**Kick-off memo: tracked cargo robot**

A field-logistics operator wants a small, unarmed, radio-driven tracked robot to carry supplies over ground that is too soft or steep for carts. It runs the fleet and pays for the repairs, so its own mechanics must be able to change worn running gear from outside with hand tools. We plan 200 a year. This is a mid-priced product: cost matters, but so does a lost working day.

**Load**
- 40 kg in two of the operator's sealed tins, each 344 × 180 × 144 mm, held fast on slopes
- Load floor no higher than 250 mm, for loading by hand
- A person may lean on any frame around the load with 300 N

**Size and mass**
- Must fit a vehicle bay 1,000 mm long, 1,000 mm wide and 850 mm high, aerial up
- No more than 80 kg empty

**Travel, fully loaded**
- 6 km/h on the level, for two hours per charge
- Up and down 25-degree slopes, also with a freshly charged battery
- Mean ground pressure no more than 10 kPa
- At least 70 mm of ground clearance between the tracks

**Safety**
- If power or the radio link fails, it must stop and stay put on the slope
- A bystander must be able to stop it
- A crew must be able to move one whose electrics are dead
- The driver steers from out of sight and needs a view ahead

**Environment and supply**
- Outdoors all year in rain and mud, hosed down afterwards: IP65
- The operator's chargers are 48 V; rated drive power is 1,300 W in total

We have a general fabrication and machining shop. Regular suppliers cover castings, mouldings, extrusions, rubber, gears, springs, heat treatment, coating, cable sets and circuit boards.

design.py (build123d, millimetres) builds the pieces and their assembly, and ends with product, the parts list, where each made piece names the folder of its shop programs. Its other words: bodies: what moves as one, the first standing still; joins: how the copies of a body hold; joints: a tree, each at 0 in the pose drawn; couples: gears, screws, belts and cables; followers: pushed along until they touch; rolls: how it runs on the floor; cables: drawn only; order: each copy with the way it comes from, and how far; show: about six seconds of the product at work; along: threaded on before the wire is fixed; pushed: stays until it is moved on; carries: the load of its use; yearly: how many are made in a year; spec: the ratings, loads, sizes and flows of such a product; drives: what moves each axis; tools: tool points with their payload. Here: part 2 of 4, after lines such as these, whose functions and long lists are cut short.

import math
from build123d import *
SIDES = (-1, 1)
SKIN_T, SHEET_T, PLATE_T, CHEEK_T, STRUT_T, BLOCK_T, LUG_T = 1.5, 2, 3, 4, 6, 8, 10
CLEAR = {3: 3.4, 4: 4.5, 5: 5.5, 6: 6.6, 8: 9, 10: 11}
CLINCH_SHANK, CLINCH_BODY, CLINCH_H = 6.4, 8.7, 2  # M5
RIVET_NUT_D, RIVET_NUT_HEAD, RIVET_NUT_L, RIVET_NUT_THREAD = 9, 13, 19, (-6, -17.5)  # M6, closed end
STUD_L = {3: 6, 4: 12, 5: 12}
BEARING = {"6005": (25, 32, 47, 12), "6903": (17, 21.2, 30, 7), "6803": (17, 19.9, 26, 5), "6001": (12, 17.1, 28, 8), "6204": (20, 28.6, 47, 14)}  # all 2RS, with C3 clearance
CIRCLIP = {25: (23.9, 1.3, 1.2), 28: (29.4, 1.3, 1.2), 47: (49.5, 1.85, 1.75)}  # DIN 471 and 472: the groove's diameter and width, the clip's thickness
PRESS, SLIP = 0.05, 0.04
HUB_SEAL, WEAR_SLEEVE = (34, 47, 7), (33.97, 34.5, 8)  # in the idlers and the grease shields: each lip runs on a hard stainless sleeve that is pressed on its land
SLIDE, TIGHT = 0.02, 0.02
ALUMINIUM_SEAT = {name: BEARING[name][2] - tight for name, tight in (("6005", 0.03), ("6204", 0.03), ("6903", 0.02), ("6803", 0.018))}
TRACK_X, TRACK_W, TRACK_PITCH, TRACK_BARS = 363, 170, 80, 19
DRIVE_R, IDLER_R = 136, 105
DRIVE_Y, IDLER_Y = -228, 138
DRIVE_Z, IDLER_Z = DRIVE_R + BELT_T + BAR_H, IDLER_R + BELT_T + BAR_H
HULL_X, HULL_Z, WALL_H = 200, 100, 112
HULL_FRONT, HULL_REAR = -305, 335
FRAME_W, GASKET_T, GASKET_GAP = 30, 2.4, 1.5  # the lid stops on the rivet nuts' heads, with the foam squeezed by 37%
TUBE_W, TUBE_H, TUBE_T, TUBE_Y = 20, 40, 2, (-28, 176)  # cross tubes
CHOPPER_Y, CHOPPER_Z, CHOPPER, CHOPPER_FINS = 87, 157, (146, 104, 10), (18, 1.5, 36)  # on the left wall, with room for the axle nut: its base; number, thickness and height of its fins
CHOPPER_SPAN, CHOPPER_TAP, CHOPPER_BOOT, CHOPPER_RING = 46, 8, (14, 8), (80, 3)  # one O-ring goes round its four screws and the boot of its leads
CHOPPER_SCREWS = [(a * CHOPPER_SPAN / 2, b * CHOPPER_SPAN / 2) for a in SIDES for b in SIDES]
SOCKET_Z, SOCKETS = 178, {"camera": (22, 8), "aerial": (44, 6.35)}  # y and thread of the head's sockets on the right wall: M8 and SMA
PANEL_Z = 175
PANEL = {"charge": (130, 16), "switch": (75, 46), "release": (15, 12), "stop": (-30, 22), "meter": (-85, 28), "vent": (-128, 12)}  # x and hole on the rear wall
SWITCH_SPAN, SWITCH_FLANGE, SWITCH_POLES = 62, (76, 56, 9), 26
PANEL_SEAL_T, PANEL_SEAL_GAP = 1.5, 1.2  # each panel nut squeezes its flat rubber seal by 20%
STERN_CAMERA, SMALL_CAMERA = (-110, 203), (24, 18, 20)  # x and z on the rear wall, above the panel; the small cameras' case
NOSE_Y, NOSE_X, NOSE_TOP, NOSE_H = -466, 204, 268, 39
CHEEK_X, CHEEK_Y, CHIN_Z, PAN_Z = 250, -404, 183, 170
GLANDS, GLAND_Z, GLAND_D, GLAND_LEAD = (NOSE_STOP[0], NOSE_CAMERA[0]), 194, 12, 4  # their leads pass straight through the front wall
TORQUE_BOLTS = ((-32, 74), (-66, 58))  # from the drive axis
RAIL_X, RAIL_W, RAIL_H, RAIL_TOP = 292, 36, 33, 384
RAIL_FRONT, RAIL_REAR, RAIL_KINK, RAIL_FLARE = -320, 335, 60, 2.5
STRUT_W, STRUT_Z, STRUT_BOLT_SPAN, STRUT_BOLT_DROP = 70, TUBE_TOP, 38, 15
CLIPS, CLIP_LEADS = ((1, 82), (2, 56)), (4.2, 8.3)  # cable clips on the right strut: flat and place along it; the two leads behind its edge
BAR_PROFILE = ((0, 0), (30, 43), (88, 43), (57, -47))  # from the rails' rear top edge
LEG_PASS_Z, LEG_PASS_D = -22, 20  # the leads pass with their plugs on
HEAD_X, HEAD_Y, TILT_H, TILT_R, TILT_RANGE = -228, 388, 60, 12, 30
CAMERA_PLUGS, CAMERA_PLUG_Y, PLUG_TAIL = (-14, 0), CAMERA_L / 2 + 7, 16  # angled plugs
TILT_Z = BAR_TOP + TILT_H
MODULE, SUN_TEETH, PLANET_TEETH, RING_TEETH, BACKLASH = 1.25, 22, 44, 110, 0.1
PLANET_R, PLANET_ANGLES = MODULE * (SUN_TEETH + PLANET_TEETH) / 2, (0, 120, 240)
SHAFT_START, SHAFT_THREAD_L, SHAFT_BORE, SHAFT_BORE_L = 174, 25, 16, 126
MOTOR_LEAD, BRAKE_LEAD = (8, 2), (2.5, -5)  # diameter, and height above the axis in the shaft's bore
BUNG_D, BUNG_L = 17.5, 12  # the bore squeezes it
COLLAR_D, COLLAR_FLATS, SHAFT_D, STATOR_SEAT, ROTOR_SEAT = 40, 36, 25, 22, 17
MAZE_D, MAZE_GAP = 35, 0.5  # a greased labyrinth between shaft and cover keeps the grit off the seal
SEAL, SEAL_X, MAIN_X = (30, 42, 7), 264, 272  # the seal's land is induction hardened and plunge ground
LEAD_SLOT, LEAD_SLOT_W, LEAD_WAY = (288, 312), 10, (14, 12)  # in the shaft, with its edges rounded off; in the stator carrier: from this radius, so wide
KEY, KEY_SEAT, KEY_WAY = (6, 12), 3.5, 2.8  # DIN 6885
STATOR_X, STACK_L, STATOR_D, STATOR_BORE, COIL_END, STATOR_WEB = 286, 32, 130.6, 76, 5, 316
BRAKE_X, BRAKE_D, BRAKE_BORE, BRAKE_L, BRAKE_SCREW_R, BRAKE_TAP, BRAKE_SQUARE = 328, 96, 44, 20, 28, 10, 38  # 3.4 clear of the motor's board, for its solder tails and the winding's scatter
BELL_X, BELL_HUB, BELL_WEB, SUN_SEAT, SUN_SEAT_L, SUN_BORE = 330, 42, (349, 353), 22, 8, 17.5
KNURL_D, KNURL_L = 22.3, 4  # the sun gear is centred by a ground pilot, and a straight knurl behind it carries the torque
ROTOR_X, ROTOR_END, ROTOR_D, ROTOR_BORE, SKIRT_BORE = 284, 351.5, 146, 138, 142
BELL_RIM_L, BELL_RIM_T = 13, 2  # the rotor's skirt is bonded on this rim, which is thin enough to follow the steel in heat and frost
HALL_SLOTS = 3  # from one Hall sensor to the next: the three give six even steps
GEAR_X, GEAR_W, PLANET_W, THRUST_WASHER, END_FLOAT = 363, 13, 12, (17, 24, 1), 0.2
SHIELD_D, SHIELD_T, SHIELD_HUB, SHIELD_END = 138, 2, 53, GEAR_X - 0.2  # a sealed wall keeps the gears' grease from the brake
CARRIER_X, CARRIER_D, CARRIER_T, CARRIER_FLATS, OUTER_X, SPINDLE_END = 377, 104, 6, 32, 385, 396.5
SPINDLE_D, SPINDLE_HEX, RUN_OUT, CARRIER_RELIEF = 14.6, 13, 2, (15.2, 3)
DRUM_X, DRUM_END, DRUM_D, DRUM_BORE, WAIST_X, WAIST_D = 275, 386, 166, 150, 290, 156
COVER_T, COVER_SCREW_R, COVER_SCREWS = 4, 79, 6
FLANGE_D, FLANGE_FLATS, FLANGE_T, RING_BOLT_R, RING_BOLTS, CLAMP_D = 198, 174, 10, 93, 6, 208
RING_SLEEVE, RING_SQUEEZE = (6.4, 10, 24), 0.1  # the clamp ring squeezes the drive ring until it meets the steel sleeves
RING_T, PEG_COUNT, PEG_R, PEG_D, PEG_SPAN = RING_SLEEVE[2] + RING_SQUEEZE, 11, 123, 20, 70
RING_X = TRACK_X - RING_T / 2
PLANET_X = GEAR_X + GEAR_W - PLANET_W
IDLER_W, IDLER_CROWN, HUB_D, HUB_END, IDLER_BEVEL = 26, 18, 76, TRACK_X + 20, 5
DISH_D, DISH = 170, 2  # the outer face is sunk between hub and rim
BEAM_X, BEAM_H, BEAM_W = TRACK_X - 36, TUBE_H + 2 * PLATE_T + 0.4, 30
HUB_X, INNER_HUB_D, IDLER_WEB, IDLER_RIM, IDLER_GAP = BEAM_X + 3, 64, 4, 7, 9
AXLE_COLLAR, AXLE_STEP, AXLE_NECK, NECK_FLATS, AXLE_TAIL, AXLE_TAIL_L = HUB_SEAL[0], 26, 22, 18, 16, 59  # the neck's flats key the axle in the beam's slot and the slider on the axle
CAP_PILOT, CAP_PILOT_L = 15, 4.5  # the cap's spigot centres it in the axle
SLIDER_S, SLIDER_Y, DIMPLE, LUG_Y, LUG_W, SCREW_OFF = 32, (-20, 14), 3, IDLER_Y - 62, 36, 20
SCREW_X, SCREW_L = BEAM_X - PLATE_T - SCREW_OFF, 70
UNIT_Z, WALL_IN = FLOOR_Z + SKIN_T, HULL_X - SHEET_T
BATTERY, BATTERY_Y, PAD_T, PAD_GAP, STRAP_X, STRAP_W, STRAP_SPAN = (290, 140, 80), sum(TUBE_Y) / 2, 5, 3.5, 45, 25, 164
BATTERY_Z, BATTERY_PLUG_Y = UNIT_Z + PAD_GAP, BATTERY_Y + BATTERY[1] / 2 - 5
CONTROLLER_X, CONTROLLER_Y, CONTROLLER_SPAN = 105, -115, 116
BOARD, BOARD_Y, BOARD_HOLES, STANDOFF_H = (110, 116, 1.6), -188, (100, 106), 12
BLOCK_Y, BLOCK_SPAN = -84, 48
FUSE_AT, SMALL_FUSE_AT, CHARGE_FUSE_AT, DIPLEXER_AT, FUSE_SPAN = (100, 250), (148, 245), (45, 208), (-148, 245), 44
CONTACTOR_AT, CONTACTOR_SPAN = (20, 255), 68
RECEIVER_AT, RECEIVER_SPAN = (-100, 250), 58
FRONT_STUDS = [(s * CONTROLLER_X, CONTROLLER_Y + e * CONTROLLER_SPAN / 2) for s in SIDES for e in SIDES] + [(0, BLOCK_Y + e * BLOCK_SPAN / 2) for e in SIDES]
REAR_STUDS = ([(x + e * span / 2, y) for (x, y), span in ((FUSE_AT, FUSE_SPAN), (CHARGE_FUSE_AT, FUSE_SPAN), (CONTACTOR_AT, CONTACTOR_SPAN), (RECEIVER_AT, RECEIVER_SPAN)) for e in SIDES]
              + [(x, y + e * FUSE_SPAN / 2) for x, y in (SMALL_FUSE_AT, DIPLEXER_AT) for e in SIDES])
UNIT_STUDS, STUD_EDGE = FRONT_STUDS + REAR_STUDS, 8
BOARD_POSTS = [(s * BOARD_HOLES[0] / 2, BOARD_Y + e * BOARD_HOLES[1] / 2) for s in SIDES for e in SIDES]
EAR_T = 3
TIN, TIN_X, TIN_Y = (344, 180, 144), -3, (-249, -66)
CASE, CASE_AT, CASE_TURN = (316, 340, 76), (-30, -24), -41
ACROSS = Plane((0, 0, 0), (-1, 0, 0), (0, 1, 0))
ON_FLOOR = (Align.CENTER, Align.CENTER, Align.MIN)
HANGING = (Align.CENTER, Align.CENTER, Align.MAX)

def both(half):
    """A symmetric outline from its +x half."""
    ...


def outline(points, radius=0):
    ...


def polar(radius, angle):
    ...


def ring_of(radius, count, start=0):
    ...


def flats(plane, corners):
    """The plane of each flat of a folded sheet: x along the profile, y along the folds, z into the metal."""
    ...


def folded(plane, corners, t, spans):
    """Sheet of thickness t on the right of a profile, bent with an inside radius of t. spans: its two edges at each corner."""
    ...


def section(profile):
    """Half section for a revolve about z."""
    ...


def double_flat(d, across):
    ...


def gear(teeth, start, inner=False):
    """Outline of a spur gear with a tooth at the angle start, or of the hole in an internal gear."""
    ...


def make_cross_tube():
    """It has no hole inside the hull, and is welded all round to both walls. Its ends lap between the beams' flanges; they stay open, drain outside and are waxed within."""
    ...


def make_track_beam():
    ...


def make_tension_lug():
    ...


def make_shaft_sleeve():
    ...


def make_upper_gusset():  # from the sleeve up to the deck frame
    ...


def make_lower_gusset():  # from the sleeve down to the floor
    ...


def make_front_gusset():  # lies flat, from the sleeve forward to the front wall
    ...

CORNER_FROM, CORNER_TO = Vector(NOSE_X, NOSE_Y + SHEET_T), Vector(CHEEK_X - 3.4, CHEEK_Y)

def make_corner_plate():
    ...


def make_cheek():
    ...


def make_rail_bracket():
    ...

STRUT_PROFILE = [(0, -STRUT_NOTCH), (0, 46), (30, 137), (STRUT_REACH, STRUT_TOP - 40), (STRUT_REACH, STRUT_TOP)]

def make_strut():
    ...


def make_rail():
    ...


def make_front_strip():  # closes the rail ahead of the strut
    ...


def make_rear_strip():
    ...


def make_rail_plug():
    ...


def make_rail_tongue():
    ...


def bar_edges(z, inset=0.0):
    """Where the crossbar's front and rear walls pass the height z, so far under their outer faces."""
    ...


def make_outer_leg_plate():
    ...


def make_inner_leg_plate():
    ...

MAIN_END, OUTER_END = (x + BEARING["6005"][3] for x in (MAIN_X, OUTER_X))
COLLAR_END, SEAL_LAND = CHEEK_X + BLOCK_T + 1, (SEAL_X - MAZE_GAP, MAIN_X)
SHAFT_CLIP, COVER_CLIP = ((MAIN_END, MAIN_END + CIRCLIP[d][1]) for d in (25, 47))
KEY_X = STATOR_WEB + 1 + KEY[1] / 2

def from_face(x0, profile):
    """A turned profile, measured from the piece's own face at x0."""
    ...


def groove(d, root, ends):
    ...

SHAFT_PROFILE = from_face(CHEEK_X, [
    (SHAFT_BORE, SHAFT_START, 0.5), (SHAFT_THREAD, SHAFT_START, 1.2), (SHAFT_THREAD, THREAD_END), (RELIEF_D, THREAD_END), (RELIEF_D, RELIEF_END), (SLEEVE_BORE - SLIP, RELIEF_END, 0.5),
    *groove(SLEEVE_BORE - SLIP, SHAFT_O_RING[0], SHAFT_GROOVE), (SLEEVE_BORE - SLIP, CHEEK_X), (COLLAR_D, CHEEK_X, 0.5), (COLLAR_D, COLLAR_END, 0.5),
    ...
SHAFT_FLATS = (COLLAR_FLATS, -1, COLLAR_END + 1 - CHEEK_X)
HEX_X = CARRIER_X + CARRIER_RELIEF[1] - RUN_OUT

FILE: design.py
def make_motor_shaft():
    across, start, end = SHAFT_FLATS
    with BuildPart() as shaft:
        revolve(section(SHAFT_PROFILE), Axis.Z)
        with Locations(*[(0, s * (across / 2 + 5), start) for s in SIDES]):
            Box(COLLAR_D, 10, end - start, align=ON_FLOOR, mode=Mode.SUBTRACT)
        with BuildSketch(Plane.XZ), Locations((0, sum(LEAD_SLOT) / 2 - CHEEK_X)):
            SlotOverall(LEAD_SLOT[1] - LEAD_SLOT[0], LEAD_SLOT_W, rotation=90)
        extrude(amount=-SHAFT_D, mode=Mode.SUBTRACT)
        with BuildSketch(Plane.XZ.offset(STATOR_SEAT / 2 - KEY_SEAT)), Locations((0, KEY_X - CHEEK_X)):
            SlotOverall(KEY[1], KEY[0], rotation=90)
        extrude(amount=KEY[0], mode=Mode.SUBTRACT)
        for angle in range(30, 360, 60):
            with BuildSketch(Plane.XZ.rotated((0, 0, angle))), Locations(((SPINDLE_HEX + TIGHT) / 2, HEX_X - CHEEK_X)):
                RectangleRounded(10, 30, RUN_OUT, align=(Align.MIN, Align.MIN))
            extrude(amount=ROTOR_SEAT / 2, both=True, mode=Mode.SUBTRACT)
    return shaft.part


def make_torque_plate():  # the shaft's nut, at 190 N m, holds the drive's torque by friction; this plate clocks the shaft and backs the nut up
    first, second = (Vector(*bolt) for bolt in TORQUE_BOLTS)
    with BuildPart() as plate:
        with BuildSketch():
            add(outline([(-18, -31), (18, -31), (36, 0), (24, 26), tuple(first + Vector(5, 16))[:2], tuple(second + Vector(-17, 5))[:2], (-36, 0)], 10))
            add(double_flat(COLLAR_D + 0.2, COLLAR_FLATS + 0.2), mode=Mode.SUBTRACT)
            with Locations(*TORQUE_BOLTS):
                Circle(CLEAR[8] / 2, mode=Mode.SUBTRACT)
            with Locations((first + second) * 0.32):
                Circle(14, mode=Mode.SUBTRACT)
        extrude(amount=BLOCK_T)
    return plate.part


COVER_HOLES, JACK_HOLES = ring_of(COVER_SCREW_R, COVER_SCREWS), ring_of(COVER_SCREW_R, 2, 30)  # two cover screws in the jacking threads push the outer cover off, with its bearing
RING_HOLES = ring_of(RING_BOLT_R, RING_BOLTS, 30)
PEG_START = 90
PEGS = ring_of(PEG_R, PEG_COUNT, PEG_START)
SPIGOT, LIP = DRUM_BORE - 0.05, DRUM_BORE - 8
DRUM_L, COVER_TAP, GEAR_RIB, RIB_BORE = DRUM_END - DRUM_X, 10, 7, SHIELD_D - 4
GEAR_PIN, GEAR_PINS = (3, 16), ring_of(72.4, 5)  # each stands behind a tooth; they carry the ring gear's torque into the drum's rib
PIN_SEAT, PIN_HOLE = 4, 4.5  # in blind holes, which let no grease through
O_RING, O_GROOVE_D, O_GROOVE_W = (147, 1.5), DRUM_BORE - 2.4, 2
O_GROOVES = [(x, x + O_GROOVE_W) for x in (DRUM_X + 1, DRUM_END - 2 - O_GROOVE_W)]
RECESS_D, RECESS_END = 40, OUTER_END + 6  # in the outer cover, over the spindle screw
WHEEL_SEAT, BOSS_D, BOSS_END, SPIGOT_L = ALUMINIUM_SEAT["6005"], 58, MAIN_END + 4.5, 5
INNER_COVER_PROFILE = from_face(DRUM_X, [
    (MAZE_D + 2 * MAZE_GAP, COLLAR_END + 1, 0.5), (52, COLLAR_END + 1, 1), (52, SEAL_X), (62, DRUM_X - COVER_T), (DRUM_D, DRUM_X - COVER_T, 1), (DRUM_D, DRUM_X), (SPIGOT, DRUM_X),
    *groove(SPIGOT, O_GROOVE_D, O_GROOVES[0]), (SPIGOT, DRUM_X + SPIGOT_L, 0.5), (BOSS_D, DRUM_X + SPIGOT_L), (BOSS_D, BOSS_END, 0.5), (WHEEL_SEAT, BOSS_END, 0.5),
    *groove(WHEEL_SEAT, CIRCLIP[47][0], COVER_CLIP[::-1]), (WHEEL_SEAT, MAIN_X), (SEAL[1], MAIN_X, 0.5), (SEAL[1], SEAL_X), (MAZE_D + 2 * MAZE_GAP, SEAL_X)])
COVER_POCKET = (BOSS_D + 2, LIP, -0.5, SPIGOT_L)
OUTER_COVER_PROFILE = from_face(DRUM_END, [
    (0, RECESS_END), (RECESS_D, RECESS_END), (RECESS_D, OUTER_END), (WHEEL_SEAT, OUTER_END), (WHEEL_SEAT, OUTER_X, 0.5), (LIP - 10, OUTER_X), (LIP, OUTER_X - 5), (LIP, GEAR_X + GEAR_W + 0.2),
    (SPIGOT, GEAR_X + GEAR_W + 0.2, 0.5), *groove(SPIGOT, O_GROOVE_D, O_GROOVES[1]), (SPIGOT, DRUM_END), (DRUM_D - 0.4, DRUM_END), (DRUM_D - 0.4, DRUM_END + COVER_T, 0.5),
    (70, DRUM_END + COVER_T), (48, RECESS_END + 3), (0, RECESS_END + 3)])
OUTER_POCKET = (BOSS_D + 8, LIP - 12, OUTER_X - DRUM_END, OUTER_X + 2 - DRUM_END)
WAIST = (WAIST_X, RING_X - FLANGE_T)
DRUM_PROFILE = from_face(DRUM_X, [
    (DRUM_BORE, DRUM_X, 0.5), (DRUM_D, DRUM_X, 0.5), *groove(DRUM_D, WAIST_D, WAIST), (FLANGE_D, WAIST[1], 1), (FLANGE_D, RING_X, 0.5), (DRUM_D, RING_X), (DRUM_D, DRUM_END, 0.5),
    (DRUM_BORE, DRUM_END, 0.5), (DRUM_BORE, GEAR_X), (SHIELD_D, GEAR_X, 0.3), (SHIELD_D, SHIELD_END - SHIELD_T), (RIB_BORE, SHIELD_END - SHIELD_T),
    (RIB_BORE, GEAR_X - GEAR_RIB), (DRUM_BORE, GEAR_X - GEAR_RIB)])
SHIELD_X = SHIELD_END - 1 - HUB_SEAL[2]
SHIELD_PROFILE = from_face(SHIELD_X, [
    (HUB_SEAL[1], SHIELD_X, 0.5), (SHIELD_HUB, SHIELD_X, 0.5), (SHIELD_HUB, SHIELD_END - SHIELD_T), (SHIELD_D - SLIP, SHIELD_END - SHIELD_T, 0.3), (SHIELD_D - SLIP, SHIELD_END),
    (HUB_SEAL[1] - 4, SHIELD_END), (HUB_SEAL[1] - 4, SHIELD_X + HUB_SEAL[2]), (HUB_SEAL[1], SHIELD_X + HUB_SEAL[2])])


def annulus(inside, outside, low, high):
    """Half section of a ring-shaped pocket."""
    return section([(inside, low), (outside, low), (outside, high), (inside, high)])


def make_inner_cover():
    with BuildPart() as cover:
        revolve(section(INNER_COVER_PROFILE), Axis.Z)
        revolve(annulus(*COVER_POCKET), Axis.Z, mode=Mode.SUBTRACT)
        with BuildSketch(), Locations(*COVER_HOLES):
            Circle(CLEAR[4] / 2)
        extrude(amount=-COVER_T, mode=Mode.SUBTRACT)
    return cover.part


def make_outer_cover():
    with BuildPart() as cover:
        revolve(section(OUTER_COVER_PROFILE), Axis.Z)
        revolve(annulus(*OUTER_POCKET), Axis.Z, mode=Mode.SUBTRACT)
        with BuildSketch():
            with Locations(*COVER_HOLES):
                Circle(CLEAR[4] / 2)
            with Locations(*JACK_HOLES):
                Circle(2)
        extrude(amount=COVER_T, mode=Mode.SUBTRACT)
    return cover.part


def make_motor_drum():
    with BuildPart() as drum:
        revolve(section(DRUM_PROFILE), Axis.Z)
        for z, way in ((0, 1), (DRUM_L, -1)):
            with BuildSketch(Plane.XY.offset(z)), Locations(*COVER_HOLES):
                Circle(2)
            extrude(amount=way * COVER_TAP, mode=Mode.SUBTRACT)
        with BuildSketch(Plane.XY.offset(RING_X - DRUM_X)), Locations(*RING_HOLES):
            Circle(3)
        extrude(amount=-FLANGE_T, mode=Mode.SUBTRACT)
        with Locations(*[(x, y, GEAR_X - DRUM_X - PIN_HOLE) for x, y in GEAR_PINS]):
            Cylinder(GEAR_PIN[0] / 2, PIN_HOLE, align=ON_FLOOR, mode=Mode.SUBTRACT)
            Cone(0, GEAR_PIN[0] / 2, 0.3 * GEAR_PIN[0], align=HANGING, mode=Mode.SUBTRACT)
        with BuildSketch(Plane.XY.offset(RING_X - DRUM_X)), PolarLocations(FLANGE_FLATS / 2, RING_BOLTS):
            Rectangle(FLANGE_D - FLANGE_FLATS, FLANGE_D, align=(Align.MIN, Align.CENTER))  # flats between the bolts
        extrude(amount=-FLANGE_T, mode=Mode.SUBTRACT)
    return drum.part


def make_grease_shield():
    """It is bonded all round into the drum's rib, behind the ring gear, and its lip seal runs on the rotor bell's hub."""
    with BuildPart() as shield:
        revolve(section(SHIELD_PROFILE), Axis.Z)
    return shield.part


CUP_BORE, BRAKE_SCREWS, LEAD_WAY_DROP = STATOR_BORE - 8, ring_of(BRAKE_SCREW_R, 4, 45), 1
STATOR_CARRIER_PROFILE = from_face(STATOR_WEB, [
    (STATOR_SEAT, STATOR_WEB, 0.5), (CUP_BORE, STATOR_WEB), (CUP_BORE, STATOR_X - 3, 0.5), (STATOR_BORE + 3, STATOR_X - 3, 0.5), (STATOR_BORE + 3, STATOR_X), (STATOR_BORE - SLIP, STATOR_X),
    (STATOR_BORE - SLIP, BRAKE_X, 0.5), (BRAKE_BORE - SLIP, BRAKE_X), (BRAKE_BORE - SLIP, BELL_X - 0.8, 0.3), (STATOR_SEAT, BELL_X - 0.8, 0.5)])


def make_stator_carrier():
    """It carries stator and brake. The keyway lies toward +x, the way for the leads toward -x."""
    (start, wide), high = LEAD_WAY, BELL_X - STATOR_WEB
    with BuildPart() as carrier:
        revolve(section(STATOR_CARRIER_PROFILE), Axis.Z)
        with BuildSketch():
            Rectangle(STATOR_SEAT / 2 + KEY_WAY, KEY[0], align=(Align.MIN, Align.CENTER))
            with Locations(*BRAKE_SCREWS):
                Circle(CLEAR[4] / 2)
        extrude(amount=high, mode=Mode.SUBTRACT)
        with BuildSketch(Plane.XY.offset(-LEAD_WAY_DROP)), Locations((-start - STATOR_BORE / 2, 0)):
            SlotOverall(STATOR_BORE, wide)
        extrude(amount=high + LEAD_WAY_DROP, mode=Mode.SUBTRACT)
    return carrier.part


BRAKE_DISC, BRAKE_PLAY = (78, 13, 4), 0.1  # its diameter, place and thickness; the brake is drawn released


def make_brake():
    _, start, thick = BRAKE_DISC
    with BuildPart() as brake:
        revolve(annulus(BRAKE_BORE, BRAKE_D, 0, start - BRAKE_PLAY), Axis.Z)  # magnet, springs and armature
        with PolarLocations(BRAKE_D / 2 - 4.5, 3):
            Cylinder(3.5, BRAKE_L, align=ON_FLOOR)
        revolve(annulus(BRAKE_BORE + 6, BRAKE_D, start + thick + BRAKE_PLAY, BRAKE_L), Axis.Z)
        with BuildSketch(), Locations(*BRAKE_SCREWS):
            Circle(2)
        extrude(amount=BRAKE_TAP, mode=Mode.SUBTRACT)
    return brake.part


def brake_square(play):
    with BuildSketch() as sketch:
        Circle((BELL_HUB + play) / 2)
        Rectangle(BRAKE_SQUARE + play, BRAKE_SQUARE + play, mode=Mode.INTERSECT)
    return sketch.sketch


def make_brake_disc():
    d, start, thick = BRAKE_DISC
    with BuildPart() as disc:
        with BuildSketch(Plane.XY.offset(start)):
            Circle(d / 2)
            add(brake_square(0.1), mode=Mode.SUBTRACT)
        extrude(amount=thick)
    return disc.part


BELL_SEATS = ((ALUMINIUM_SEAT["6903"], BELL_X + BEARING["6903"][3]), (ALUMINIUM_SEAT["6803"], BELL_WEB[0]))
BELL_LAND, BELL_RIM_X = GEAR_X - 1 - WEAR_SLEEVE[2], ROTOR_END - BELL_RIM_L
BELL_PROFILE = from_face(BELL_X, [
    (BELL_SEATS[0][0], BELL_X, 0.5), (BELL_HUB, BELL_X, 0.5), (BELL_HUB, BELL_RIM_X), (SKIRT_BORE - SLIP, BELL_RIM_X, 0.5), (SKIRT_BORE - SLIP, ROTOR_END), (ROTOR_D, ROTOR_END), (ROTOR_D, BELL_WEB[1], 0.5),
    (HUB_SEAL[0] + 3, BELL_WEB[1]), (HUB_SEAL[0] + 3, BELL_LAND), (HUB_SEAL[0], BELL_LAND), (HUB_SEAL[0], GEAR_X, 0.8),
    (KNURL_D, GEAR_X, 0.5), (KNURL_D, GEAR_X - KNURL_L - 0.5), (SUN_SEAT, GEAR_X - KNURL_L - 0.8), (SUN_SEAT, GEAR_X - SUN_SEAT_L),
    (23, GEAR_X - SUN_SEAT_L), (23, BELL_SEATS[1][1]), BELL_SEATS[1], (BELL_SEATS[1][0], BELL_SEATS[0][1], 0.3), BELL_SEATS[0]])
BELL_POCKET = (BELL_HUB, SKIRT_BORE - 2 * BELL_RIM_T, BELL_RIM_X - BELL_X, BELL_WEB[0] - BELL_X)
SQUARE_L = BELL_WEB[0] - 2 - BELL_X


def make_rotor_bell():
    """Its web is closed: with the rotor's skirt it covers the brake, and flings off what the grease seal weeps."""
    with BuildPart() as bell:
        revolve(section(BELL_PROFILE), Axis.Z)
        revolve(annulus(*BELL_POCKET), Axis.Z, mode=Mode.SUBTRACT)
        with PolarLocations(BRAKE_SQUARE / 2 + 2, 4):
            Box(4, BELL_HUB, SQUARE_L, align=ON_FLOOR, mode=Mode.SUBTRACT)  # flats for the brake's disc
    return bell.part


SLOTS, TOOTH_W, COIL_R = 18, 8.5, (45, 62)


def make_stator():
    with BuildPart() as stator:
        with BuildSketch():
            Circle(STATOR_D / 2)
            Circle(STATOR_D / 2 - 2.5, mode=Mode.SUBTRACT)
            with PolarLocations(STATOR_D / 2, SLOTS, 180 / SLOTS):
                Rectangle(8, 3, mode=Mode.SUBTRACT)
            Circle(COIL_R[0] - 1)
            with PolarLocations(sum(COIL_R) / 2, SLOTS):
                Rectangle(COIL_R[1] - COIL_R[0] + 4, TOOTH_W)
            Circle(STATOR_BORE / 2, mode=Mode.SUBTRACT)
        extrude(amount=STACK_L)
    return stator.part


def make_winding():
    with BuildPart() as winding:
        for k in range(SLOTS):
            with BuildSketch(Plane.YZ.rotated((0, 0, 360 / SLOTS * k)).offset(COIL_R[0])), Locations((0, STACK_L / 2)):
                RectangleRounded(15, STACK_L + 2 * COIL_END, 5)
                Rectangle(TOOTH_W, STACK_L, mode=Mode.SUBTRACT)
            extrude(amount=COIL_R[1] - COIL_R[0])
        revolve(annulus(2 * COIL_R[0] - 2, 2 * COIL_R[0] + 4, -COIL_END - 0.5, 1.5 - COIL_END), Axis.Z)
    return winding.part


HALL_X, HALL_PLUG = STATOR_X + STACK_L + COIL_END, (10, 10, 4.5)
HALL_STEP = HALL_SLOTS * 360 / SLOTS
HALL_REACH = HALL_STEP + 180 / SLOTS


def make_hall_board():
    """A sector on the coils' ends, with a tongue that carries the motor's plug."""
    with BuildPart() as board:
        with BuildSketch():
            Circle(STATOR_D / 2)
            Circle(COIL_R[0], mode=Mode.SUBTRACT)
            add(outline([(0, 0), *(polar(STATOR_D, 90 + k * HALL_REACH) for k in (-1, 0, 1))]), mode=Mode.INTERSECT)
            with Locations((0, 26)):
                Rectangle(HALL_PLUG[0], 22, align=(Align.CENTER, Align.MIN))
        extrude(amount=1.6)
        with Locations((0, 31)):
            Box(*HALL_PLUG, align=HANGING)
        with PolarLocations(STATOR_D / 2 - 1.3, 3, 90 - HALL_STEP, 3 * HALL_STEP):
            Box(1.5, 2.8, COIL_END, align=HANGING)
    return board.part


def make_rotor():
    length, yoke = ROTOR_END - ROTOR_X, STACK_L + 2 * (STATOR_X - ROTOR_X)
    with BuildPart() as rotor:
        revolve(section([(ROTOR_BORE, 0), (ROTOR_D, 0), (ROTOR_D, length), (SKIRT_BORE, length), (SKIRT_BORE, yoke), (ROTOR_BORE, yoke)]), Axis.Z)
        with BuildSketch(Plane.XY.offset(STATOR_X - ROTOR_X)):
            Circle(ROTOR_BORE / 2 + 1)
            Circle(STATOR_D / 2 + 0.7, mode=Mode.SUBTRACT)
            with PolarLocations(ROTOR_BORE / 2, 20):
                Rectangle(10, 3, mode=Mode.SUBTRACT)
        extrude(amount=STACK_L)
    return rotor.part


SUN_W = CARRIER_X - THRUST_WASHER[2] - END_FLOAT - GEAR_X
SUN_PROFILE = [(SUN_BORE, -SUN_SEAT_L), (SUN_SEAT + PRESS, -SUN_SEAT_L, 0.5), (SUN_SEAT + PRESS, -KNURL_L), (KNURL_D + PRESS, -KNURL_L), (KNURL_D + PRESS, 0),
               (MODULE * (SUN_TEETH + 2), 0), (MODULE * (SUN_TEETH + 2), SUN_W), (SUN_BORE, SUN_W)]
PLANET_BORE, PLANET_LIP = BEARING["6001"][2] - TIGHT, PLANET_W - 1.5  # its bearing sits between this lip and a circlip
PLANET_BEARING = PLANET_LIP - BEARING["6001"][3]
PLANET_CLIP = (PLANET_BEARING - CIRCLIP[28][1], PLANET_BEARING)
PLANET_PROFILE = [(PLANET_BORE, 0, 0.3), (MODULE * (PLANET_TEETH + 2), 0), (MODULE * (PLANET_TEETH + 2), PLANET_W), (24, PLANET_W), (24, PLANET_LIP), (PLANET_BORE, PLANET_LIP),
                  *groove(PLANET_BORE, CIRCLIP[28][0], PLANET_CLIP[::-1])]
RING_GEAR_PROFILE = [(MODULE * (RING_TEETH - 2), 0), (SPIGOT, 0, 0.5), (SPIGOT, GEAR_W), (MODULE * (RING_TEETH - 2), GEAR_W)]


def toothed(profile, teeth, width):
    with BuildPart() as part:
        revolve(section(profile), Axis.Z)
        with BuildSketch():
            Circle(MODULE * teeth)
            add(gear(teeth, 0), mode=Mode.SUBTRACT)
        extrude(amount=width, mode=Mode.SUBTRACT)
    return part.part


def make_sun_gear():
    return toothed(SUN_PROFILE, SUN_TEETH, SUN_W)


def make_planet_gear():
    return toothed(PLANET_PROFILE, PLANET_TEETH, PLANET_W)


def make_ring_gear():
    with BuildPart() as ring:
        revolve(section([(0, 0), *RING_GEAR_PROFILE[1:3], (0, GEAR_W)]), Axis.Z)
        extrude(gear(RING_TEETH, 180 / RING_TEETH, inner=True), GEAR_W, mode=Mode.SUBTRACT)
        with BuildSketch(), Locations(*GEAR_PINS):
            Circle(GEAR_PIN[0] / 2)
        extrude(amount=GEAR_W, mode=Mode.SUBTRACT)
    return ring.part


CARRIER_PROFILE = from_face(CARRIER_X, [
    (CARRIER_RELIEF[0], CARRIER_X), (CARRIER_D, CARRIER_X, 0.5), (CARRIER_D, CARRIER_X + CARRIER_T, 0.5), (30, CARRIER_X + CARRIER_T), (30, OUTER_X - 0.5),
    (SHAFT_D - SLIDE, OUTER_X - 0.5), (SHAFT_D - SLIDE, OUTER_END, 0.8),  # the outer bearing floats on it
    (SPINDLE_HEX - 1, OUTER_END), (SPINDLE_HEX - 1, CARRIER_X + CARRIER_RELIEF[1]), (CARRIER_RELIEF[0], CARRIER_X + CARRIER_RELIEF[1])])
PLANET_SPOTS, PLANET_PIN_D, PLANET_SEAT = [polar(PLANET_R, a) for a in PLANET_ANGLES], 10, BEARING["6001"][0] - SLIDE
PLANET_SHANK = PLANET_PIN_D + 0.03
SHIM_T = CARRIER_X - PLANET_X - PLANET_LIP
PLANET_PIN_L = CARRIER_X + CARRIER_T - PLANET_X - PLANET_BEARING
PLANET_STEP = PLANET_PIN_L - CARRIER_T - 0.5
PLANET_PIN_PROFILE = [(0, -1.5), (16, -1.5, 0.3), (16, 0), (PLANET_SEAT, 0), (PLANET_SEAT, PLANET_STEP, 0.3),
                      (PLANET_SHANK, PLANET_STEP), (PLANET_SHANK, PLANET_PIN_L, 0.5), (0, PLANET_PIN_L)]


def make_planet_carrier():
    with BuildPart() as carrier:
        revolve(section(CARRIER_PROFILE), Axis.Z)
        with BuildSketch():
            RegularPolygon(SPINDLE_HEX / 2, 6, major_radius=False)
            with Locations(*PLANET_SPOTS):
                Circle(PLANET_PIN_D / 2)
            with PolarLocations(CARRIER_FLATS, len(PLANET_ANGLES), 60):
                Rectangle(CARRIER_D / 2, CARRIER_D, align=(Align.MIN, Align.CENTER))  # a puller's jaws hook under these flats
        extrude(amount=OUTER_END - CARRIER_X, mode=Mode.SUBTRACT)
    return carrier.part


def make_planet_pin():
    with BuildPart() as pin:
        revolve(section(PLANET_PIN_PROFILE), Axis.Z)
    return pin.part


RING_BORE, RING_HOLE_D = DRUM_D + 1.2, RING_SLEEVE[1] + 0.2  # the sleeves centre the ring; its bore stays free on the drum in frost


def make_drive_ring():
    with BuildPart() as ring:
        with BuildSketch():
            Circle(DRIVE_R)
            Circle(RING_BORE / 2, mode=Mode.SUBTRACT)
            with Locations(*RING_HOLES):
                Circle(RING_HOLE_D / 2, mode=Mode.SUBTRACT)
        extrude(amount=RING_T / 2, both=True)
        with BuildSketch(), Locations(*PEGS):
            Circle(PEG_D / 2)
        extrude(amount=PEG_SPAN / 2, both=True)
    return ring.part


def make_clamp_ring():
    with BuildPart() as ring:
        with BuildSketch():
            Circle(CLAMP_D / 2)
            Circle(DRUM_D / 2 + 0.5, mode=Mode.SUBTRACT)
            with Locations(*RING_HOLES):
                Circle(CLEAR[6] / 2, mode=Mode.SUBTRACT)
        extrude(amount=PLATE_T)
    return ring.part


# ---------------------------------------------------------------- idler and tensioner
IDLER_BEARING_X = HUB_X + HUB_SEAL[2] + 1  # a lip seal at each end of the hub, with grease behind it, shields the sealed bearings
IDLER_BEARINGS = (IDLER_BEARING_X, IDLER_BEARING_X + BEARING["6204"][3] + IDLER_GAP)
LAND = (IDLER_BEARINGS[1] - IDLER_GAP, IDLER_BEARINGS[1])
AXLE_END = IDLER_BEARINGS[1] + BEARING["6204"][3]
RIM = (TRACK_X - IDLER_W / 2, TRACK_X + IDLER_W / 2)
IDLER_SEAT = ALUMINIUM_SEAT["6204"]  # the land between the bearings keeps the wheel on
IDLER_PROFILE = from_face(TRACK_X, [
    (IDLER_SEAT, HUB_X, 0.5), (INNER_HUB_D, HUB_X, 1), (INNER_HUB_D, RIM[0]), (2 * (IDLER_R - IDLER_BEVEL), RIM[0]), *((2 * IDLER_R, TRACK_X + e * IDLER_CROWN / 2) for e in SIDES), (2 * (IDLER_R - IDLER_BEVEL), RIM[1]),
    (HUB_D, RIM[1]), (HUB_D, HUB_END, 1), (IDLER_SEAT, HUB_END, 0.5), (IDLER_SEAT, LAND[1]), (41, LAND[1]), (41, LAND[0]), (IDLER_SEAT, LAND[0])])
IDLER_POCKET = (INNER_HUB_D + 2, 2 * (IDLER_R - IDLER_RIM), -IDLER_W / 2, IDLER_W / 2 - DISH - IDLER_WEB)  # on the side toward the hull
IDLER_DISH = (HUB_D + 2, DISH_D, IDLER_W / 2 - DISH, IDLER_W / 2)
AXLE_BOLT, AXLE_TAP, AXLE_RELIEF_D, AXLE_RELIEF = 10, 25, 13, (-9.5, -5.5)
AXLE_SOCKET = AXLE_END - 0.5 - CAP_PILOT_L
AXLE_PROFILE = from_face(BEAM_X, [
    (0, BEAM_X - AXLE_TAIL_L), (AXLE_TAIL, BEAM_X - AXLE_TAIL_L, 1.5), (AXLE_TAIL, BEAM_X + AXLE_RELIEF[0]), *((AXLE_RELIEF_D, BEAM_X + z) for z in AXLE_RELIEF), (AXLE_NECK, BEAM_X + AXLE_RELIEF[1], 0.5),
    (AXLE_NECK, BEAM_X), (AXLE_COLLAR, BEAM_X, 0.5), (AXLE_COLLAR, IDLER_BEARING_X - 0.5, 0.8), (AXLE_STEP, IDLER_BEARING_X - 0.5),
    (AXLE_STEP, IDLER_BEARING_X), (20 - SLIDE, IDLER_BEARING_X), (20 - SLIDE, AXLE_END - 0.5, 1),
    (CAP_PILOT, AXLE_END - 0.5, 0.3), (CAP_PILOT, AXLE_SOCKET), (AXLE_BOLT, AXLE_SOCKET), (AXLE_BOLT, AXLE_END - AXLE_TAP), (0, AXLE_END - AXLE_TAP)])
AXLE_FLATS = (NECK_FLATS, AXLE_RELIEF[1], 0)
SPACER_PROFILE = [(20.2, 0, 0.3), (AXLE_STEP, 0), (AXLE_STEP, IDLER_GAP), (20.2, IDLER_GAP, 0.3)]
CAP_NECK = HUB_END + 1 - AXLE_END
CAP_T = CAP_NECK + 3
CAP_PROFILE = [(CLEAR[10], -CAP_PILOT_L), (CAP_PILOT - SLIP, -CAP_PILOT_L, 0.5), (CAP_PILOT - SLIP, 0), (AXLE_STEP, 0), (AXLE_STEP, 0.5), (AXLE_COLLAR, 0.5, 0.5), (AXLE_COLLAR, CAP_NECK),
               (44, CAP_NECK), (44, CAP_T, 1), (CLEAR[10], CAP_T)]
IDLER_LANDS = (HUB_X - 1.5, AXLE_END + CAP_NECK - WEAR_SLEEVE[2])  # of the wear sleeves on axle and cap


def make_idler_wheel():
    with BuildPart() as wheel:
        revolve(section(IDLER_PROFILE), Axis.Z)
        for pocket in (IDLER_POCKET, IDLER_DISH):
            revolve(annulus(*pocket), Axis.Z, mode=Mode.SUBTRACT)
    return wheel.part


def make_idler_axle():
    across, start, end = AXLE_FLATS
    with BuildPart() as axle:
        revolve(section(AXLE_PROFILE), Axis.Z)
        with Locations(*[(0, s * (across / 2 + 2), start) for s in SIDES]):
            Box(AXLE_COLLAR, 4, end - start, align=ON_FLOOR, mode=Mode.SUBTRACT)
    return axle.part


def make_idler_spacer():
    with BuildPart() as spacer:
        revolve(section(SPACER_PROFILE), Axis.Z)
    return spacer.part


def make_axle_cap():
    with BuildPart() as cap:
        revolve(section(CAP_PROFILE), Axis.Z)
    return cap.part


DIMPLE_D, SLIDER_BORE, KEYWAY = 10.5, AXLE_TAIL + 0.5, (NECK_FLATS + 0.1, 3)


def make_slider():
    length = SLIDER_Y[1] - SLIDER_Y[0]
    with BuildPart() as slider:
        with Locations((0, sum(SLIDER_Y) / 2)):
            Box(SLIDER_S, length, SLIDER_S, align=HANGING)
            Box(KEYWAY[0], length, KEYWAY[1], align=HANGING, mode=Mode.SUBTRACT)
        Cylinder(SLIDER_BORE / 2, SLIDER_S, align=HANGING, mode=Mode.SUBTRACT)
        seat = at(0, SLIDER_Y[0], -SCREW_OFF, (0, 1, 0))
        revolve(seat * section([(0, 0), (DIMPLE_D, 0), (DIMPLE_D, DIMPLE - 0.5), (0, DIMPLE - 0.5 + 0.3 * DIMPLE_D)]), Axis(seat.position, (0, 1, 0)), mode=Mode.SUBTRACT)
    return slider.part


# ---------------------------------------------------------------- electrics
def stud_plate(points, studs, windows=()):
    """studs: their places, by thread. windows: x, y, width and length."""
    with BuildPart() as plate:
        with BuildSketch():
            add(outline(points, 3))
            for d, spots in studs.items():
                with Locations(*spots):
                    Circle(d / 2, mode=Mode.SUBTRACT)
            for x, y, *size in windows:
                with Locations((x, y)):
                    RectangleRounded(*size, 5, mode=Mode.SUBTRACT)
        extrude(amount=SKIN_T)
    return plate.part


def make_controller_plate():  # it is whole under the controllers, whose heat it passes to the floor
    front, rear = (CONTROLLER_Y + e * (CONTROLLER_SPAN / 2 + STUD_EDGE) for e in SIDES)
    wide, narrow, nose = CONTROLLER_X + 35, BOARD_HOLES[0] / 2 + STUD_EDGE, BOARD_Y - BOARD_HOLES[1] / 2 - STUD_EDGE
    windows = [(0, BOARD_Y + 3, 84, 104), *((s * 43, BLOCK_Y - 8, 50, 62) for s in SIDES)]
    return stud_plate(both([(narrow, nose), (narrow, front), (wide, front), (wide, rear)]), {4: FRONT_STUDS, 3: BOARD_POSTS}, windows)


def make_switchgear_plate():
    (x, y), (tab, foot) = SMALL_FUSE_AT, CHARGE_FUSE_AT
    front, rear, half = RECEIVER_AT[1] - 13, CONTACTOR_AT[1] + 12, FUSE_SPAN / 2 + STUD_EDGE
    row = both([(x - 10, front), (x - 10, y - half), (x + 10, y - half), (x + 10, y + half), (x - 10, y + half), (x - 10, rear)])
    return stud_plate([*row, (tab - half, front), (tab - half, foot - 10), (tab + half, foot - 10), (tab + half, front)], {4: REAR_STUDS})

def make_battery_tray():
    half = BATTERY[0] / 2 + SKIN_T + 0.5
    with BuildPart() as tray:
        add(folded(ACROSS, both([(half, 28), (half, 0)]), SKIN_T, (-BATTERY[1] / 2, BATTERY[1] / 2)))
        with BuildSketch():
            RectangleRounded(2 * STRAP_X + STRAP_W, STRAP_SPAN + 2 * STUD_EDGE, 3)
            with GridLocations(2 * STRAP_X, STRAP_SPAN, 2, 2):
                Circle(2.5, mode=Mode.SUBTRACT)
        extrude(amount=SKIN_T)
        with BuildSketch(), GridLocations(2 * STRAP_X, 0, 3, 1):
            RectangleRounded(2 * STRAP_X - STRAP_W, BATTERY[1] - 28, 5)
        extrude(amount=SKIN_T, mode=Mode.SUBTRACT)
    return tray.part


def make_battery_pad():
    with BuildPart() as pad:
        with BuildSketch():
            RectangleRounded(BATTERY[0] - 6, BATTERY[1] - 6, 5)
        extrude(amount=PAD_T)
    return pad.part


def make_battery_strap():
    half, top, foot = BATTERY[1] / 2 + 0.5, BATTERY_Z + BATTERY[2] - UNIT_Z, STRAP_SPAN / 2 + STUD_EDGE
    with BuildPart() as strap:
        add(folded(Plane.YZ, both([(foot, 0), (half, 0), (half, top)]), SHEET_T, (-STRAP_W / 2, STRAP_W / 2)))
        with BuildSketch(), Locations(*[(0, e * STRAP_SPAN / 2) for e in SIDES]):
            Circle(CLEAR[5] / 2)
        extrude(amount=SHEET_T, mode=Mode.SUBTRACT)
    return strap.part


def make_control_board():
    with BuildPart() as board:
        with BuildSketch():
            Rectangle(*BOARD[:2])
            with GridLocations(*BOARD_HOLES, 2, 2):
                Circle(1.6, mode=Mode.SUBTRACT)
        extrude(amount=BOARD[2])
    return board.part


def make_battery():
    with BuildPart() as pack:
        Box(*BATTERY, align=ON_FLOOR)
        fillet(pack.edges(), 4)
        with Locations((105, BATTERY_PLUG_Y - BATTERY_Y, BATTERY[2])):
            Box(62, 26, 16, align=(Align.CENTER, Align.MAX, Align.MIN))  # keyed quick connector
    return pack.part


def unit(span, width, blocks, fins=0):
    """A bought module on a foot with two M4 holes along x. blocks: (x, y, z, length, width, height) of its case, terminals and plugs."""
    with BuildPart() as module:
        with BuildSketch():
            RectangleRounded(span + 14, width, 3)
            with GridLocations(span, 0, 2, 1):
                Circle(CLEAR[4] / 2, mode=Mode.SUBTRACT)
        extrude(amount=EAR_T)
        for x, y, z, *size in blocks:
            with Locations((x, y, z)):
                Box(*size, align=ON_FLOOR)
        if fins:
            _, _, _, length, wide, high = blocks[0]
            with Locations((0, 0, high)), GridLocations(0, (wide - 2) / (fins - 1), 1, fins):
                Box(length, 2, 7, align=ON_FLOOR)
    return module.part


def make_motor_controller():
    return unit(CONTROLLER_SPAN, 70, [(0, 0, 0, 100, 70, 38), (-56, 22, 17, 12, 22, 16), (31, 0, 11, 30, 84, 14), (-30, 0, 26, 14, 84, 10)], 11)


def make_contactor():
    with BuildPart() as contactor:
        add(unit(CONTACTOR_SPAN, 30, [(0, 27, 22, 20, 10, 12)]))
        Cylinder(25, 62, align=ON_FLOOR)
        with GridLocations(28, 0, 2, 1):
            Cylinder(6, 80, align=ON_FLOOR)
        with Locations((0, 0, 62)):
            Box(3, 40, 20, align=ON_FLOOR)
    return contactor.part


def switch_flange(holes):
    with BuildSketch() as sketch:
        RectangleRounded(*SWITCH_FLANGE[:2], 12)
        with GridLocations(SWITCH_SPAN, 0, 2, 1):
            Circle(holes / 2, mode=Mode.SUBTRACT)
    return sketch.sketch


SWITCH_BODY, SWITCH_TERMINAL, SWITCH_TAP = 32, (15, 16), 8  # behind the panel's face; an M8 stud with lug and nut; blind inserts in the flange


def make_main_switch():
    face = PANEL_SEAL_GAP + SWITCH_FLANGE[2]
    with BuildPart() as switch:
        extrude(Plane.XY.offset(PANEL_SEAL_GAP) * switch_flange(5), SWITCH_TAP)
        with BuildSketch(Plane.XY.offset(PANEL_SEAL_GAP + SWITCH_TAP)):
            RectangleRounded(*SWITCH_FLANGE[:2], 12)
        extrude(amount=SWITCH_FLANGE[2] - SWITCH_TAP)
        revolve(section([(0, -SWITCH_BODY), (PANEL["switch"][1], -SWITCH_BODY, 1), (PANEL["switch"][1], face + 4, 1), (0, face + 4)]), Axis.Z)
        with BuildSketch(Plane.XY.offset(face)):
            SlotOverall(44, 12, rotation=90)
        extrude(amount=20)
        with Locations((0, 0, -SWITCH_BODY)), GridLocations(SWITCH_POLES, 0, 2, 1):
            Cylinder(SWITCH_TERMINAL[0] / 2, SWITCH_TERMINAL[1], align=HANGING)
    return switch.part


def make_switch_seal():
    with BuildPart() as seal:
        with BuildSketch(Plane.XY.offset((PANEL_SEAL_GAP - PANEL_SEAL_T) / 2)):
            add(switch_flange(CLEAR[5]))
            Circle(PANEL["switch"][1] / 2, mode=Mode.SUBTRACT)
        extrude(amount=PANEL_SEAL_T)
    return seal.part


def panel_part(thread, front, back):
    """A bought part in a panel hole: z = 0 is the panel's outer face. front, back: its steps as (diameter, length)."""
    profile, z = [(0, -SHEET_T - sum(length for _, length in back))], -SHEET_T - sum(length for _, length in back)
    for d, length in [*reversed(back), (thread, SHEET_T + PANEL_SEAL_GAP), *front]:
        profile += [(d, z), (d, z + length)]
        z += length
    points = [p for k, p in enumerate(profile) if p != profile[k - 1]]
    with BuildPart() as part:
        revolve(section([*points[:-1], (*points[-1], 1), (0, z)]), Axis.Z)
    return part.part


def panel_nut(thread, across, high):
    with BuildPart() as nut:
        with BuildSketch():
            RegularPolygon(across / 2, 6, major_radius=False)
            Circle(thread / 2, mode=Mode.SUBTRACT)
        extrude(amount=high)
    return nut.part


CHOPPER_GROOVE = 2.3


def make_brake_chopper():
    """Switch and resistor are potted in the base, which lies on the wall; the fins stand upright, open at both ends."""
    (length, high, base), (count, thick, reach), (bore, cord) = CHOPPER, CHOPPER_FINS, CHOPPER_RING
    with BuildPart() as chopper:
        Box(*CHOPPER, align=ON_FLOOR)
        with Locations((0, 0, base)), GridLocations((length - thick) / (count - 1), 0, count, 1):
            Box(thick, high, reach, align=ON_FLOOR)
        Cylinder(CHOPPER_BOOT[0] / 2, CHOPPER_BOOT[1], align=HANGING)
        revolve(annulus(bore, bore + 8, 0, CHOPPER_GROOVE), Axis.Z, mode=Mode.SUBTRACT)
        with BuildSketch(), Locations(*CHOPPER_SCREWS):
            Circle(2)
        extrude(amount=CHOPPER_TAP, mode=Mode.SUBTRACT)
    return chopper.part


SOCKET_FLANGE, SOCKET_NOSE, ELBOW_D, ELBOW_L = 3, 7, 11, 20
ELBOW_X = HULL_X + PANEL_SEAL_GAP + SOCKET_FLANGE


def wall_socket(name, flange):
    d = SOCKETS[name][1]
    return panel_part(d, [(flange, SOCKET_FLANGE), (d, SOCKET_NOSE)], [(d, 12)])


def small_camera(across):
    """On a hollow stem, through which its lead passes. across: it looks across the stem, not along it."""
    d, foot, (_, deep, high) = SOCKETS["camera"][1], 3, SMALL_CAMERA
    base = PANEL_SEAL_GAP + foot
    window = Plane((0, -deep / 2, base + high / 2), (1, 0, 0), (0, -1, 0)) if across else Plane((0, 0, base + high))
    with BuildPart() as camera:
        add(panel_part(d, [(13, foot)], [(d, 12)]))
        with Locations((0, 0, base)):
            Box(*SMALL_CAMERA, align=ON_FLOOR)
        with BuildSketch(window):
            Circle(7)
        extrude(amount=2)
    return camera.part


def make_gland():
    with BuildPart() as gland:
        add(panel_part(GLAND_D, [(17, 3), (15, 10)], [(GLAND_D, 12)]))
        Cylinder(GLAND_LEAD / 2, 60, mode=Mode.SUBTRACT)
    return gland.part


def elbow_plug(name):
    """A lead's angled plug, screwed on its socket; the lead leaves toward +y."""
    with BuildPart() as plug:
        revolve(section([(SOCKETS[name][1], 0), (ELBOW_D, 0, 0.5), (ELBOW_D, ELBOW_L, 1), (0, ELBOW_L), (0, SOCKET_NOSE + 1), (SOCKETS[name][1], SOCKET_NOSE + 1)]), Axis.Z)
        with BuildSketch(Plane.XZ), Locations((0, ELBOW_L - ELBOW_D / 2)):
            Circle(3.5)
        extrude(amount=-PLUG_TAIL)
    return plug.part


def make_shaft_bung():
    """Split, to go round the two leads: it grips them and seals the hull from the hub."""
    with BuildPart() as bung:
        revolve(section([(0, -2), (SHAFT_BORE + 4, -2), (SHAFT_BORE + 4, 0), (BUNG_D, 0), (BUNG_D, BUNG_L, 1), (0, BUNG_L)]), Axis.Z)
        for d, high in (MOTOR_LEAD, BRAKE_LEAD):
            with Locations((0, high)):
                Cylinder(d / 2, 2 * BUNG_L, mode=Mode.SUBTRACT)
    return bung.part


def make_lead_clip():
    """It grips a plate's edge, which runs along x, and holds two leads behind it."""
    with BuildPart() as clip:
        with BuildSketch(Plane.YZ):
            with Locations((2.5, 0)):
                RectangleRounded(18, STRUT_T + 2.4, 1)
            Rectangle(10, STRUT_T - 0.1, align=(Align.MAX, Align.CENTER), mode=Mode.SUBTRACT)
            with Locations((5.8, 0)):
                RectangleRounded(8.4, 5, 2, mode=Mode.SUBTRACT)
        extrude(amount=4, both=True)
    return clip.part


def grommet(hole, t, bore):
    with BuildPart() as part:
        revolve(section([(bore, -2), (hole + 5, -2), (hole + 5, 0), (hole, 0), (hole, t), (hole + 5, t), (hole + 5, t + 2), (bore, t + 2)]), Axis.Z)
    return part.part


# ---------------------------------------------------------------- cargo
def make_tin():
    length, width, high = TIN
    with BuildPart() as tin:
        with BuildSketch():
            RectangleRounded(length - 4, width - 4, 30)
        extrude(amount=high)
        for z, way in ((0, 1), (high, -1)):
            with BuildSketch(Plane.XY.offset(z)):
                RectangleRounded(length, width, 32)
            extrude(amount=4 * way)
            with BuildSketch(Plane.XY.offset(z)):
                RectangleRounded(length - 7, width - 7, 28.5)
            extrude(amount=7 * way, mode=Mode.SUBTRACT)
    return tin.part


def make_first_aid_case():
    length, width, high = CASE
    with BuildPart() as case:
        with BuildSketch():
            RectangleRounded(length - 8, width - 8, 40)
        extrude(amount=high)
        for z, thick in ((0, 8), (high - 18, 18)):
            with BuildSketch(Plane.XY.offset(z)):
                RectangleRounded(length, width, 44)
            extrude(amount=thick)
        fillet(case.edges().group_by(Axis.Z)[-1], 10)
        with Locations((-14, -width / 2, 0)):
            Box(44, 18, 34, align=ON_FLOOR)
            with Locations((0, 0, high - 26)):
                Box(44, 14, 16, align=ON_FLOOR)
        with BuildSketch(Plane.XZ.offset(width / 2 - 1)), Locations((-14, 42)):  # the latch's wire bail
            RectangleRounded(58, 44, 8)
            RectangleRounded(48, 34, 3, mode=Mode.SUBTRACT)
        extrude(amount=6)
    return case.part


# ---------------------------------------------------------------- standard parts
ACROSS_FLATS = {4: 7, 5: 8, 6: 10, 8: 13, 10: 16, 16: 24, 24: 36}


def hexagon(d, high):
    across = ACROSS_FLATS[d]
    with BuildPart() as head:
        with BuildSketch():
            RegularPolygon(across / 2, 6, major_radius=False)
        extrude(amount=high)
        revolve(section([(0, 0), (across, 0), (1.2 * across, 0.08 * across), (1.2 * across, high - 0.08 * across), (across, high), (0, high)]), Axis.Z, mode=Mode.INTERSECT)
    return head.part


def shank(d, length):
    return revolve(section([(0, -length), (d, -length, min(0.12 * d, 0.6)), (d, 0), (0, 0)]), Axis.Z)


def hex_bolt(d, length):
    return hexagon(d, {5: 3.5, 6: 4, 8: 5.3, 10: 6.4}[d]) + shank(d, length)


def socket_screw(d, length, button=False):
    wide, high, key = ({3: (5.7, 1.65, 2), 4: (7.6, 2.2, 2.5), 5: (9.5, 2.75, 3), 6: (10.5, 3.3, 4)} if button else {4: (7, 4, 3), 6: (10, 6, 5)})[d]
    crown = [(wide, 0.15 * high), (0.9 * wide, 0.4 * high), (0.7 * wide, 0.75 * high), (0.42 * wide, high)] if button else [(wide, high, 0.1 * d)]
    with BuildPart() as screw:
        revolve(section([(0, 0), (wide, 0), *crown, (0, high)]), Axis.Z)
        with BuildSketch(Plane.XY.offset(high)):
            RegularPolygon(key / 2, 6, major_radius=False)
        extrude(amount=-0.55 * high, mode=Mode.SUBTRACT)
    return screw.part + shank(d, length)


def nut(d, high, collar=0):
    across = ACROSS_FLATS[d]
    with BuildPart() as part:
        add(hexagon(d, high))
        if collar:
            revolve(section([(0, high), (0.94 * across, high), (0.8 * across, high + collar), (0, high + collar)]), Axis.Z)
        Cylinder(d / 2, high + collar, align=ON_FLOOR, mode=Mode.SUBTRACT)
    return part.part


def ring(bore, outside, high):
    return revolve(section([(bore, 0), (outside, 0), (outside, high), (bore, high)]), Axis.Z)


def o_ring(bore, cord):
    return Torus((bore + cord) / 2, cord / 2)


def make_clinch_nut():
    return revolve(section([(5, -0.9), (CLINCH_SHANK, -0.9), (CLINCH_SHANK, 0), (CLINCH_BODY, 0), (CLINCH_BODY, CLINCH_H), (5, CLINCH_H)]), Axis.Z)


def make_rivet_nut():  # a plain bore, and without the bulge that setting raises under the frame
    floor = RIVET_NUT_THREAD[1]
    return revolve(section([(0, -RIVET_NUT_L), (RIVET_NUT_D, -RIVET_NUT_L, 0.8), (RIVET_NUT_D, 0), (RIVET_NUT_HEAD, 0), (RIVET_NUT_HEAD, GASKET_GAP),
                            (6, GASKET_GAP), (6, floor), (0, floor)]), Axis.Z)


def stud(d):
    return revolve(section([(0, 0), (d, 0), (d, STUD_L[d], 0.12 * d), (0, STUD_L[d])]), Axis.Z)


def make_lashing_eye():
    with BuildPart() as eye:
        revolve(section([(0, 0), (17, 0), (17, 4), (11, 7), (0, 7)]), Axis.Z)
        with Locations(Location((0, 0, 17), (0, 90, 0))):
            Torus(11, 3)
    return eye.part + shank(6, 20)


def bearing(name):
    bore, middle, outside, wide = BEARING[name]
    face = middle + (outside - bore) / 4
    return ring(bore, middle, wide), revolve(section([(middle + 0.3, 0.3), (face, 0.3), (face, 0), (outside, 0), (outside, wide), (face, wide), (face, wide - 0.3), (middle + 0.3, wide - 0.3)]), Axis.Z)


def circlip(d):
    """For a shaft or a bore of diameter d."""
    root, _, thick = CIRCLIP[d]
    inside, outside = sorted((root, d + math.copysign(5, d - root)))
    with BuildPart() as clip:
        with BuildSketch():
            Circle(outside / 2)
            Circle(inside / 2, mode=Mode.SUBTRACT)
            Rectangle(3, outside, align=(Align.CENTER, Align.MAX), mode=Mode.SUBTRACT)
        extrude(amount=thick)
    return clip.part


def lip_seal(shaft, outside, wide):
    return revolve(section([(shaft, 0), (outside, 0), (outside, wide), (outside - 3, wide), (outside - 3, 2), (shaft + 4, 2), (shaft + 3, wide - 1), (shaft, wide - 1)]), Axis.Z)


def make_stator_key():
    with BuildPart() as key:
        with BuildSketch(Plane.XZ):
            SlotOverall(KEY[1], KEY[0], rotation=90)
        extrude(amount=KEY[0])
    return key.part


# ---------------------------------------------------------------- places
def at(x, y, z, up=(0, 0, 1), along=None):
    return Location(Plane((x, y, z), along or ((0, 1, 0) if up[0] else (1, 0, 0)), up))


def axle(s, x, y=DRIVE_Y, z=DRIVE_Z):
    """On an axle of side s, x from the middle plane; z points outward and y up."""
    return at(s * x, y, z, (s, 0, 0), (0, s, 0))


def idler(s, x):
    return axle(s, x, IDLER_Y, IDLER_Z)


def upright(s, x, y, z, t):
    """A flat plate of thickness t along the robot, with its outer face x from the middle plane."""
    return at(x - t if s > 0 else -x, y, z, (1, 0, 0))


def on_side(s, y, z, way):
    """A gusset on the hull's side, rising from z (way 1) or hanging from it (way -1)."""
    return at(s * HULL_X, y + s * way * CHEEK_T / 2, z, (0, -s * way, 0), (s, 0, 0))


def head(x, y, z, up=(0, 0, 1)):
    return at(HEAD_X + x, HEAD_Y + y, TILT_Z + z, up)


def panel(name, inside=False):
    return at(PANEL[name][0], HULL_REAR - SHEET_T * inside, PANEL_Z, (0, -1 if inside else 1, 0))


def on_wall(name, x=HULL_X):
    return axle(-1, x, SOCKETS[name][0], SOCKET_Z)


def on_beam(spot, inside=False):
    return at(*spot, NOSE_TOP - SHEET_T * inside, (0, 0, -1 if inside else 1))


def at_stern(inside=False):
    return at(STERN_CAMERA[0], HULL_REAR - SHEET_T * inside, STERN_CAMERA[1], (0, -1 if inside else 1, 0))


def on_front(x, inside=False):
    return at(x, HULL_FRONT + SHEET_T * inside, GLAND_Z, (0, 1 if inside else -1, 0))


def corner(s):
    way = (CORNER_TO - CORNER_FROM).normalized()
    out = Vector(s * way.Y, -way.X)
    return at(*(Vector(s * CORNER_FROM.X, CORNER_FROM.Y, NOSE_TOP - SHEET_T) + out * SHEET_T * (s < 0)), tuple(out * s), (s * way.X, way.Y, 0))


FLIP, DOWN, FORWARD = Rot(180, 0, 0), (0, 0, -1), (0, -1, 0)
PLANETS = [(s, Pos(*spot) * Rot(0, 0, a + (a * SUN_TEETH + 180) / PLANET_TEETH)) for s in SIDES for spot, a in zip(PLANET_SPOTS, PLANET_ANGLES)]  # each turned into mesh
SCREW_HEAD_Y = IDLER_Y + SLIDER_Y[0] + DIMPLE - SCREW_L
LEG_PASS = flats(Plane.YZ, [(y + RAIL_REAR, z + RAIL_TOP) for y, z in BAR_PROFILE])[2]
LEG_PASS_AT = Vector(-RAIL_X, RAIL_REAR + bar_edges(LEG_PASS_Z)[1], RAIL_TOP + LEG_PASS_Z)
CLIP_PLACES = [Pos(-HULL_X, TUBE_Y[0], STRUT_Z) * flats(ACROSS, STRUT_PROFILE)[k].location * Pos(along, STRUT_W / 2, STRUT_T / 2) for k, along in CLIPS]

if __name__ == "__main__":
    cross_tube, track_beam, tension_lug, shaft_sleeve = make_cross_tube(), make_track_beam(), make_tension_lug(), make_shaft_sleeve()
    upper_gusset, lower_gusset, front_gusset = make_upper_gusset(), make_lower_gusset(), make_front_gusset()
    corner_plate, cheek, rail_bracket, strut = make_corner_plate(), make_cheek(), make_rail_bracket(), make_strut()
    rail, front_strip, rear_strip, rail_plug = make_rail(), make_front_strip(), make_rear_strip(), make_rail_plug()
    outer_leg_plate, inner_leg_plate, rail_tongue, shaft_bung = make_outer_leg_plate(), make_inner_leg_plate(), make_rail_tongue(), make_shaft_bung()
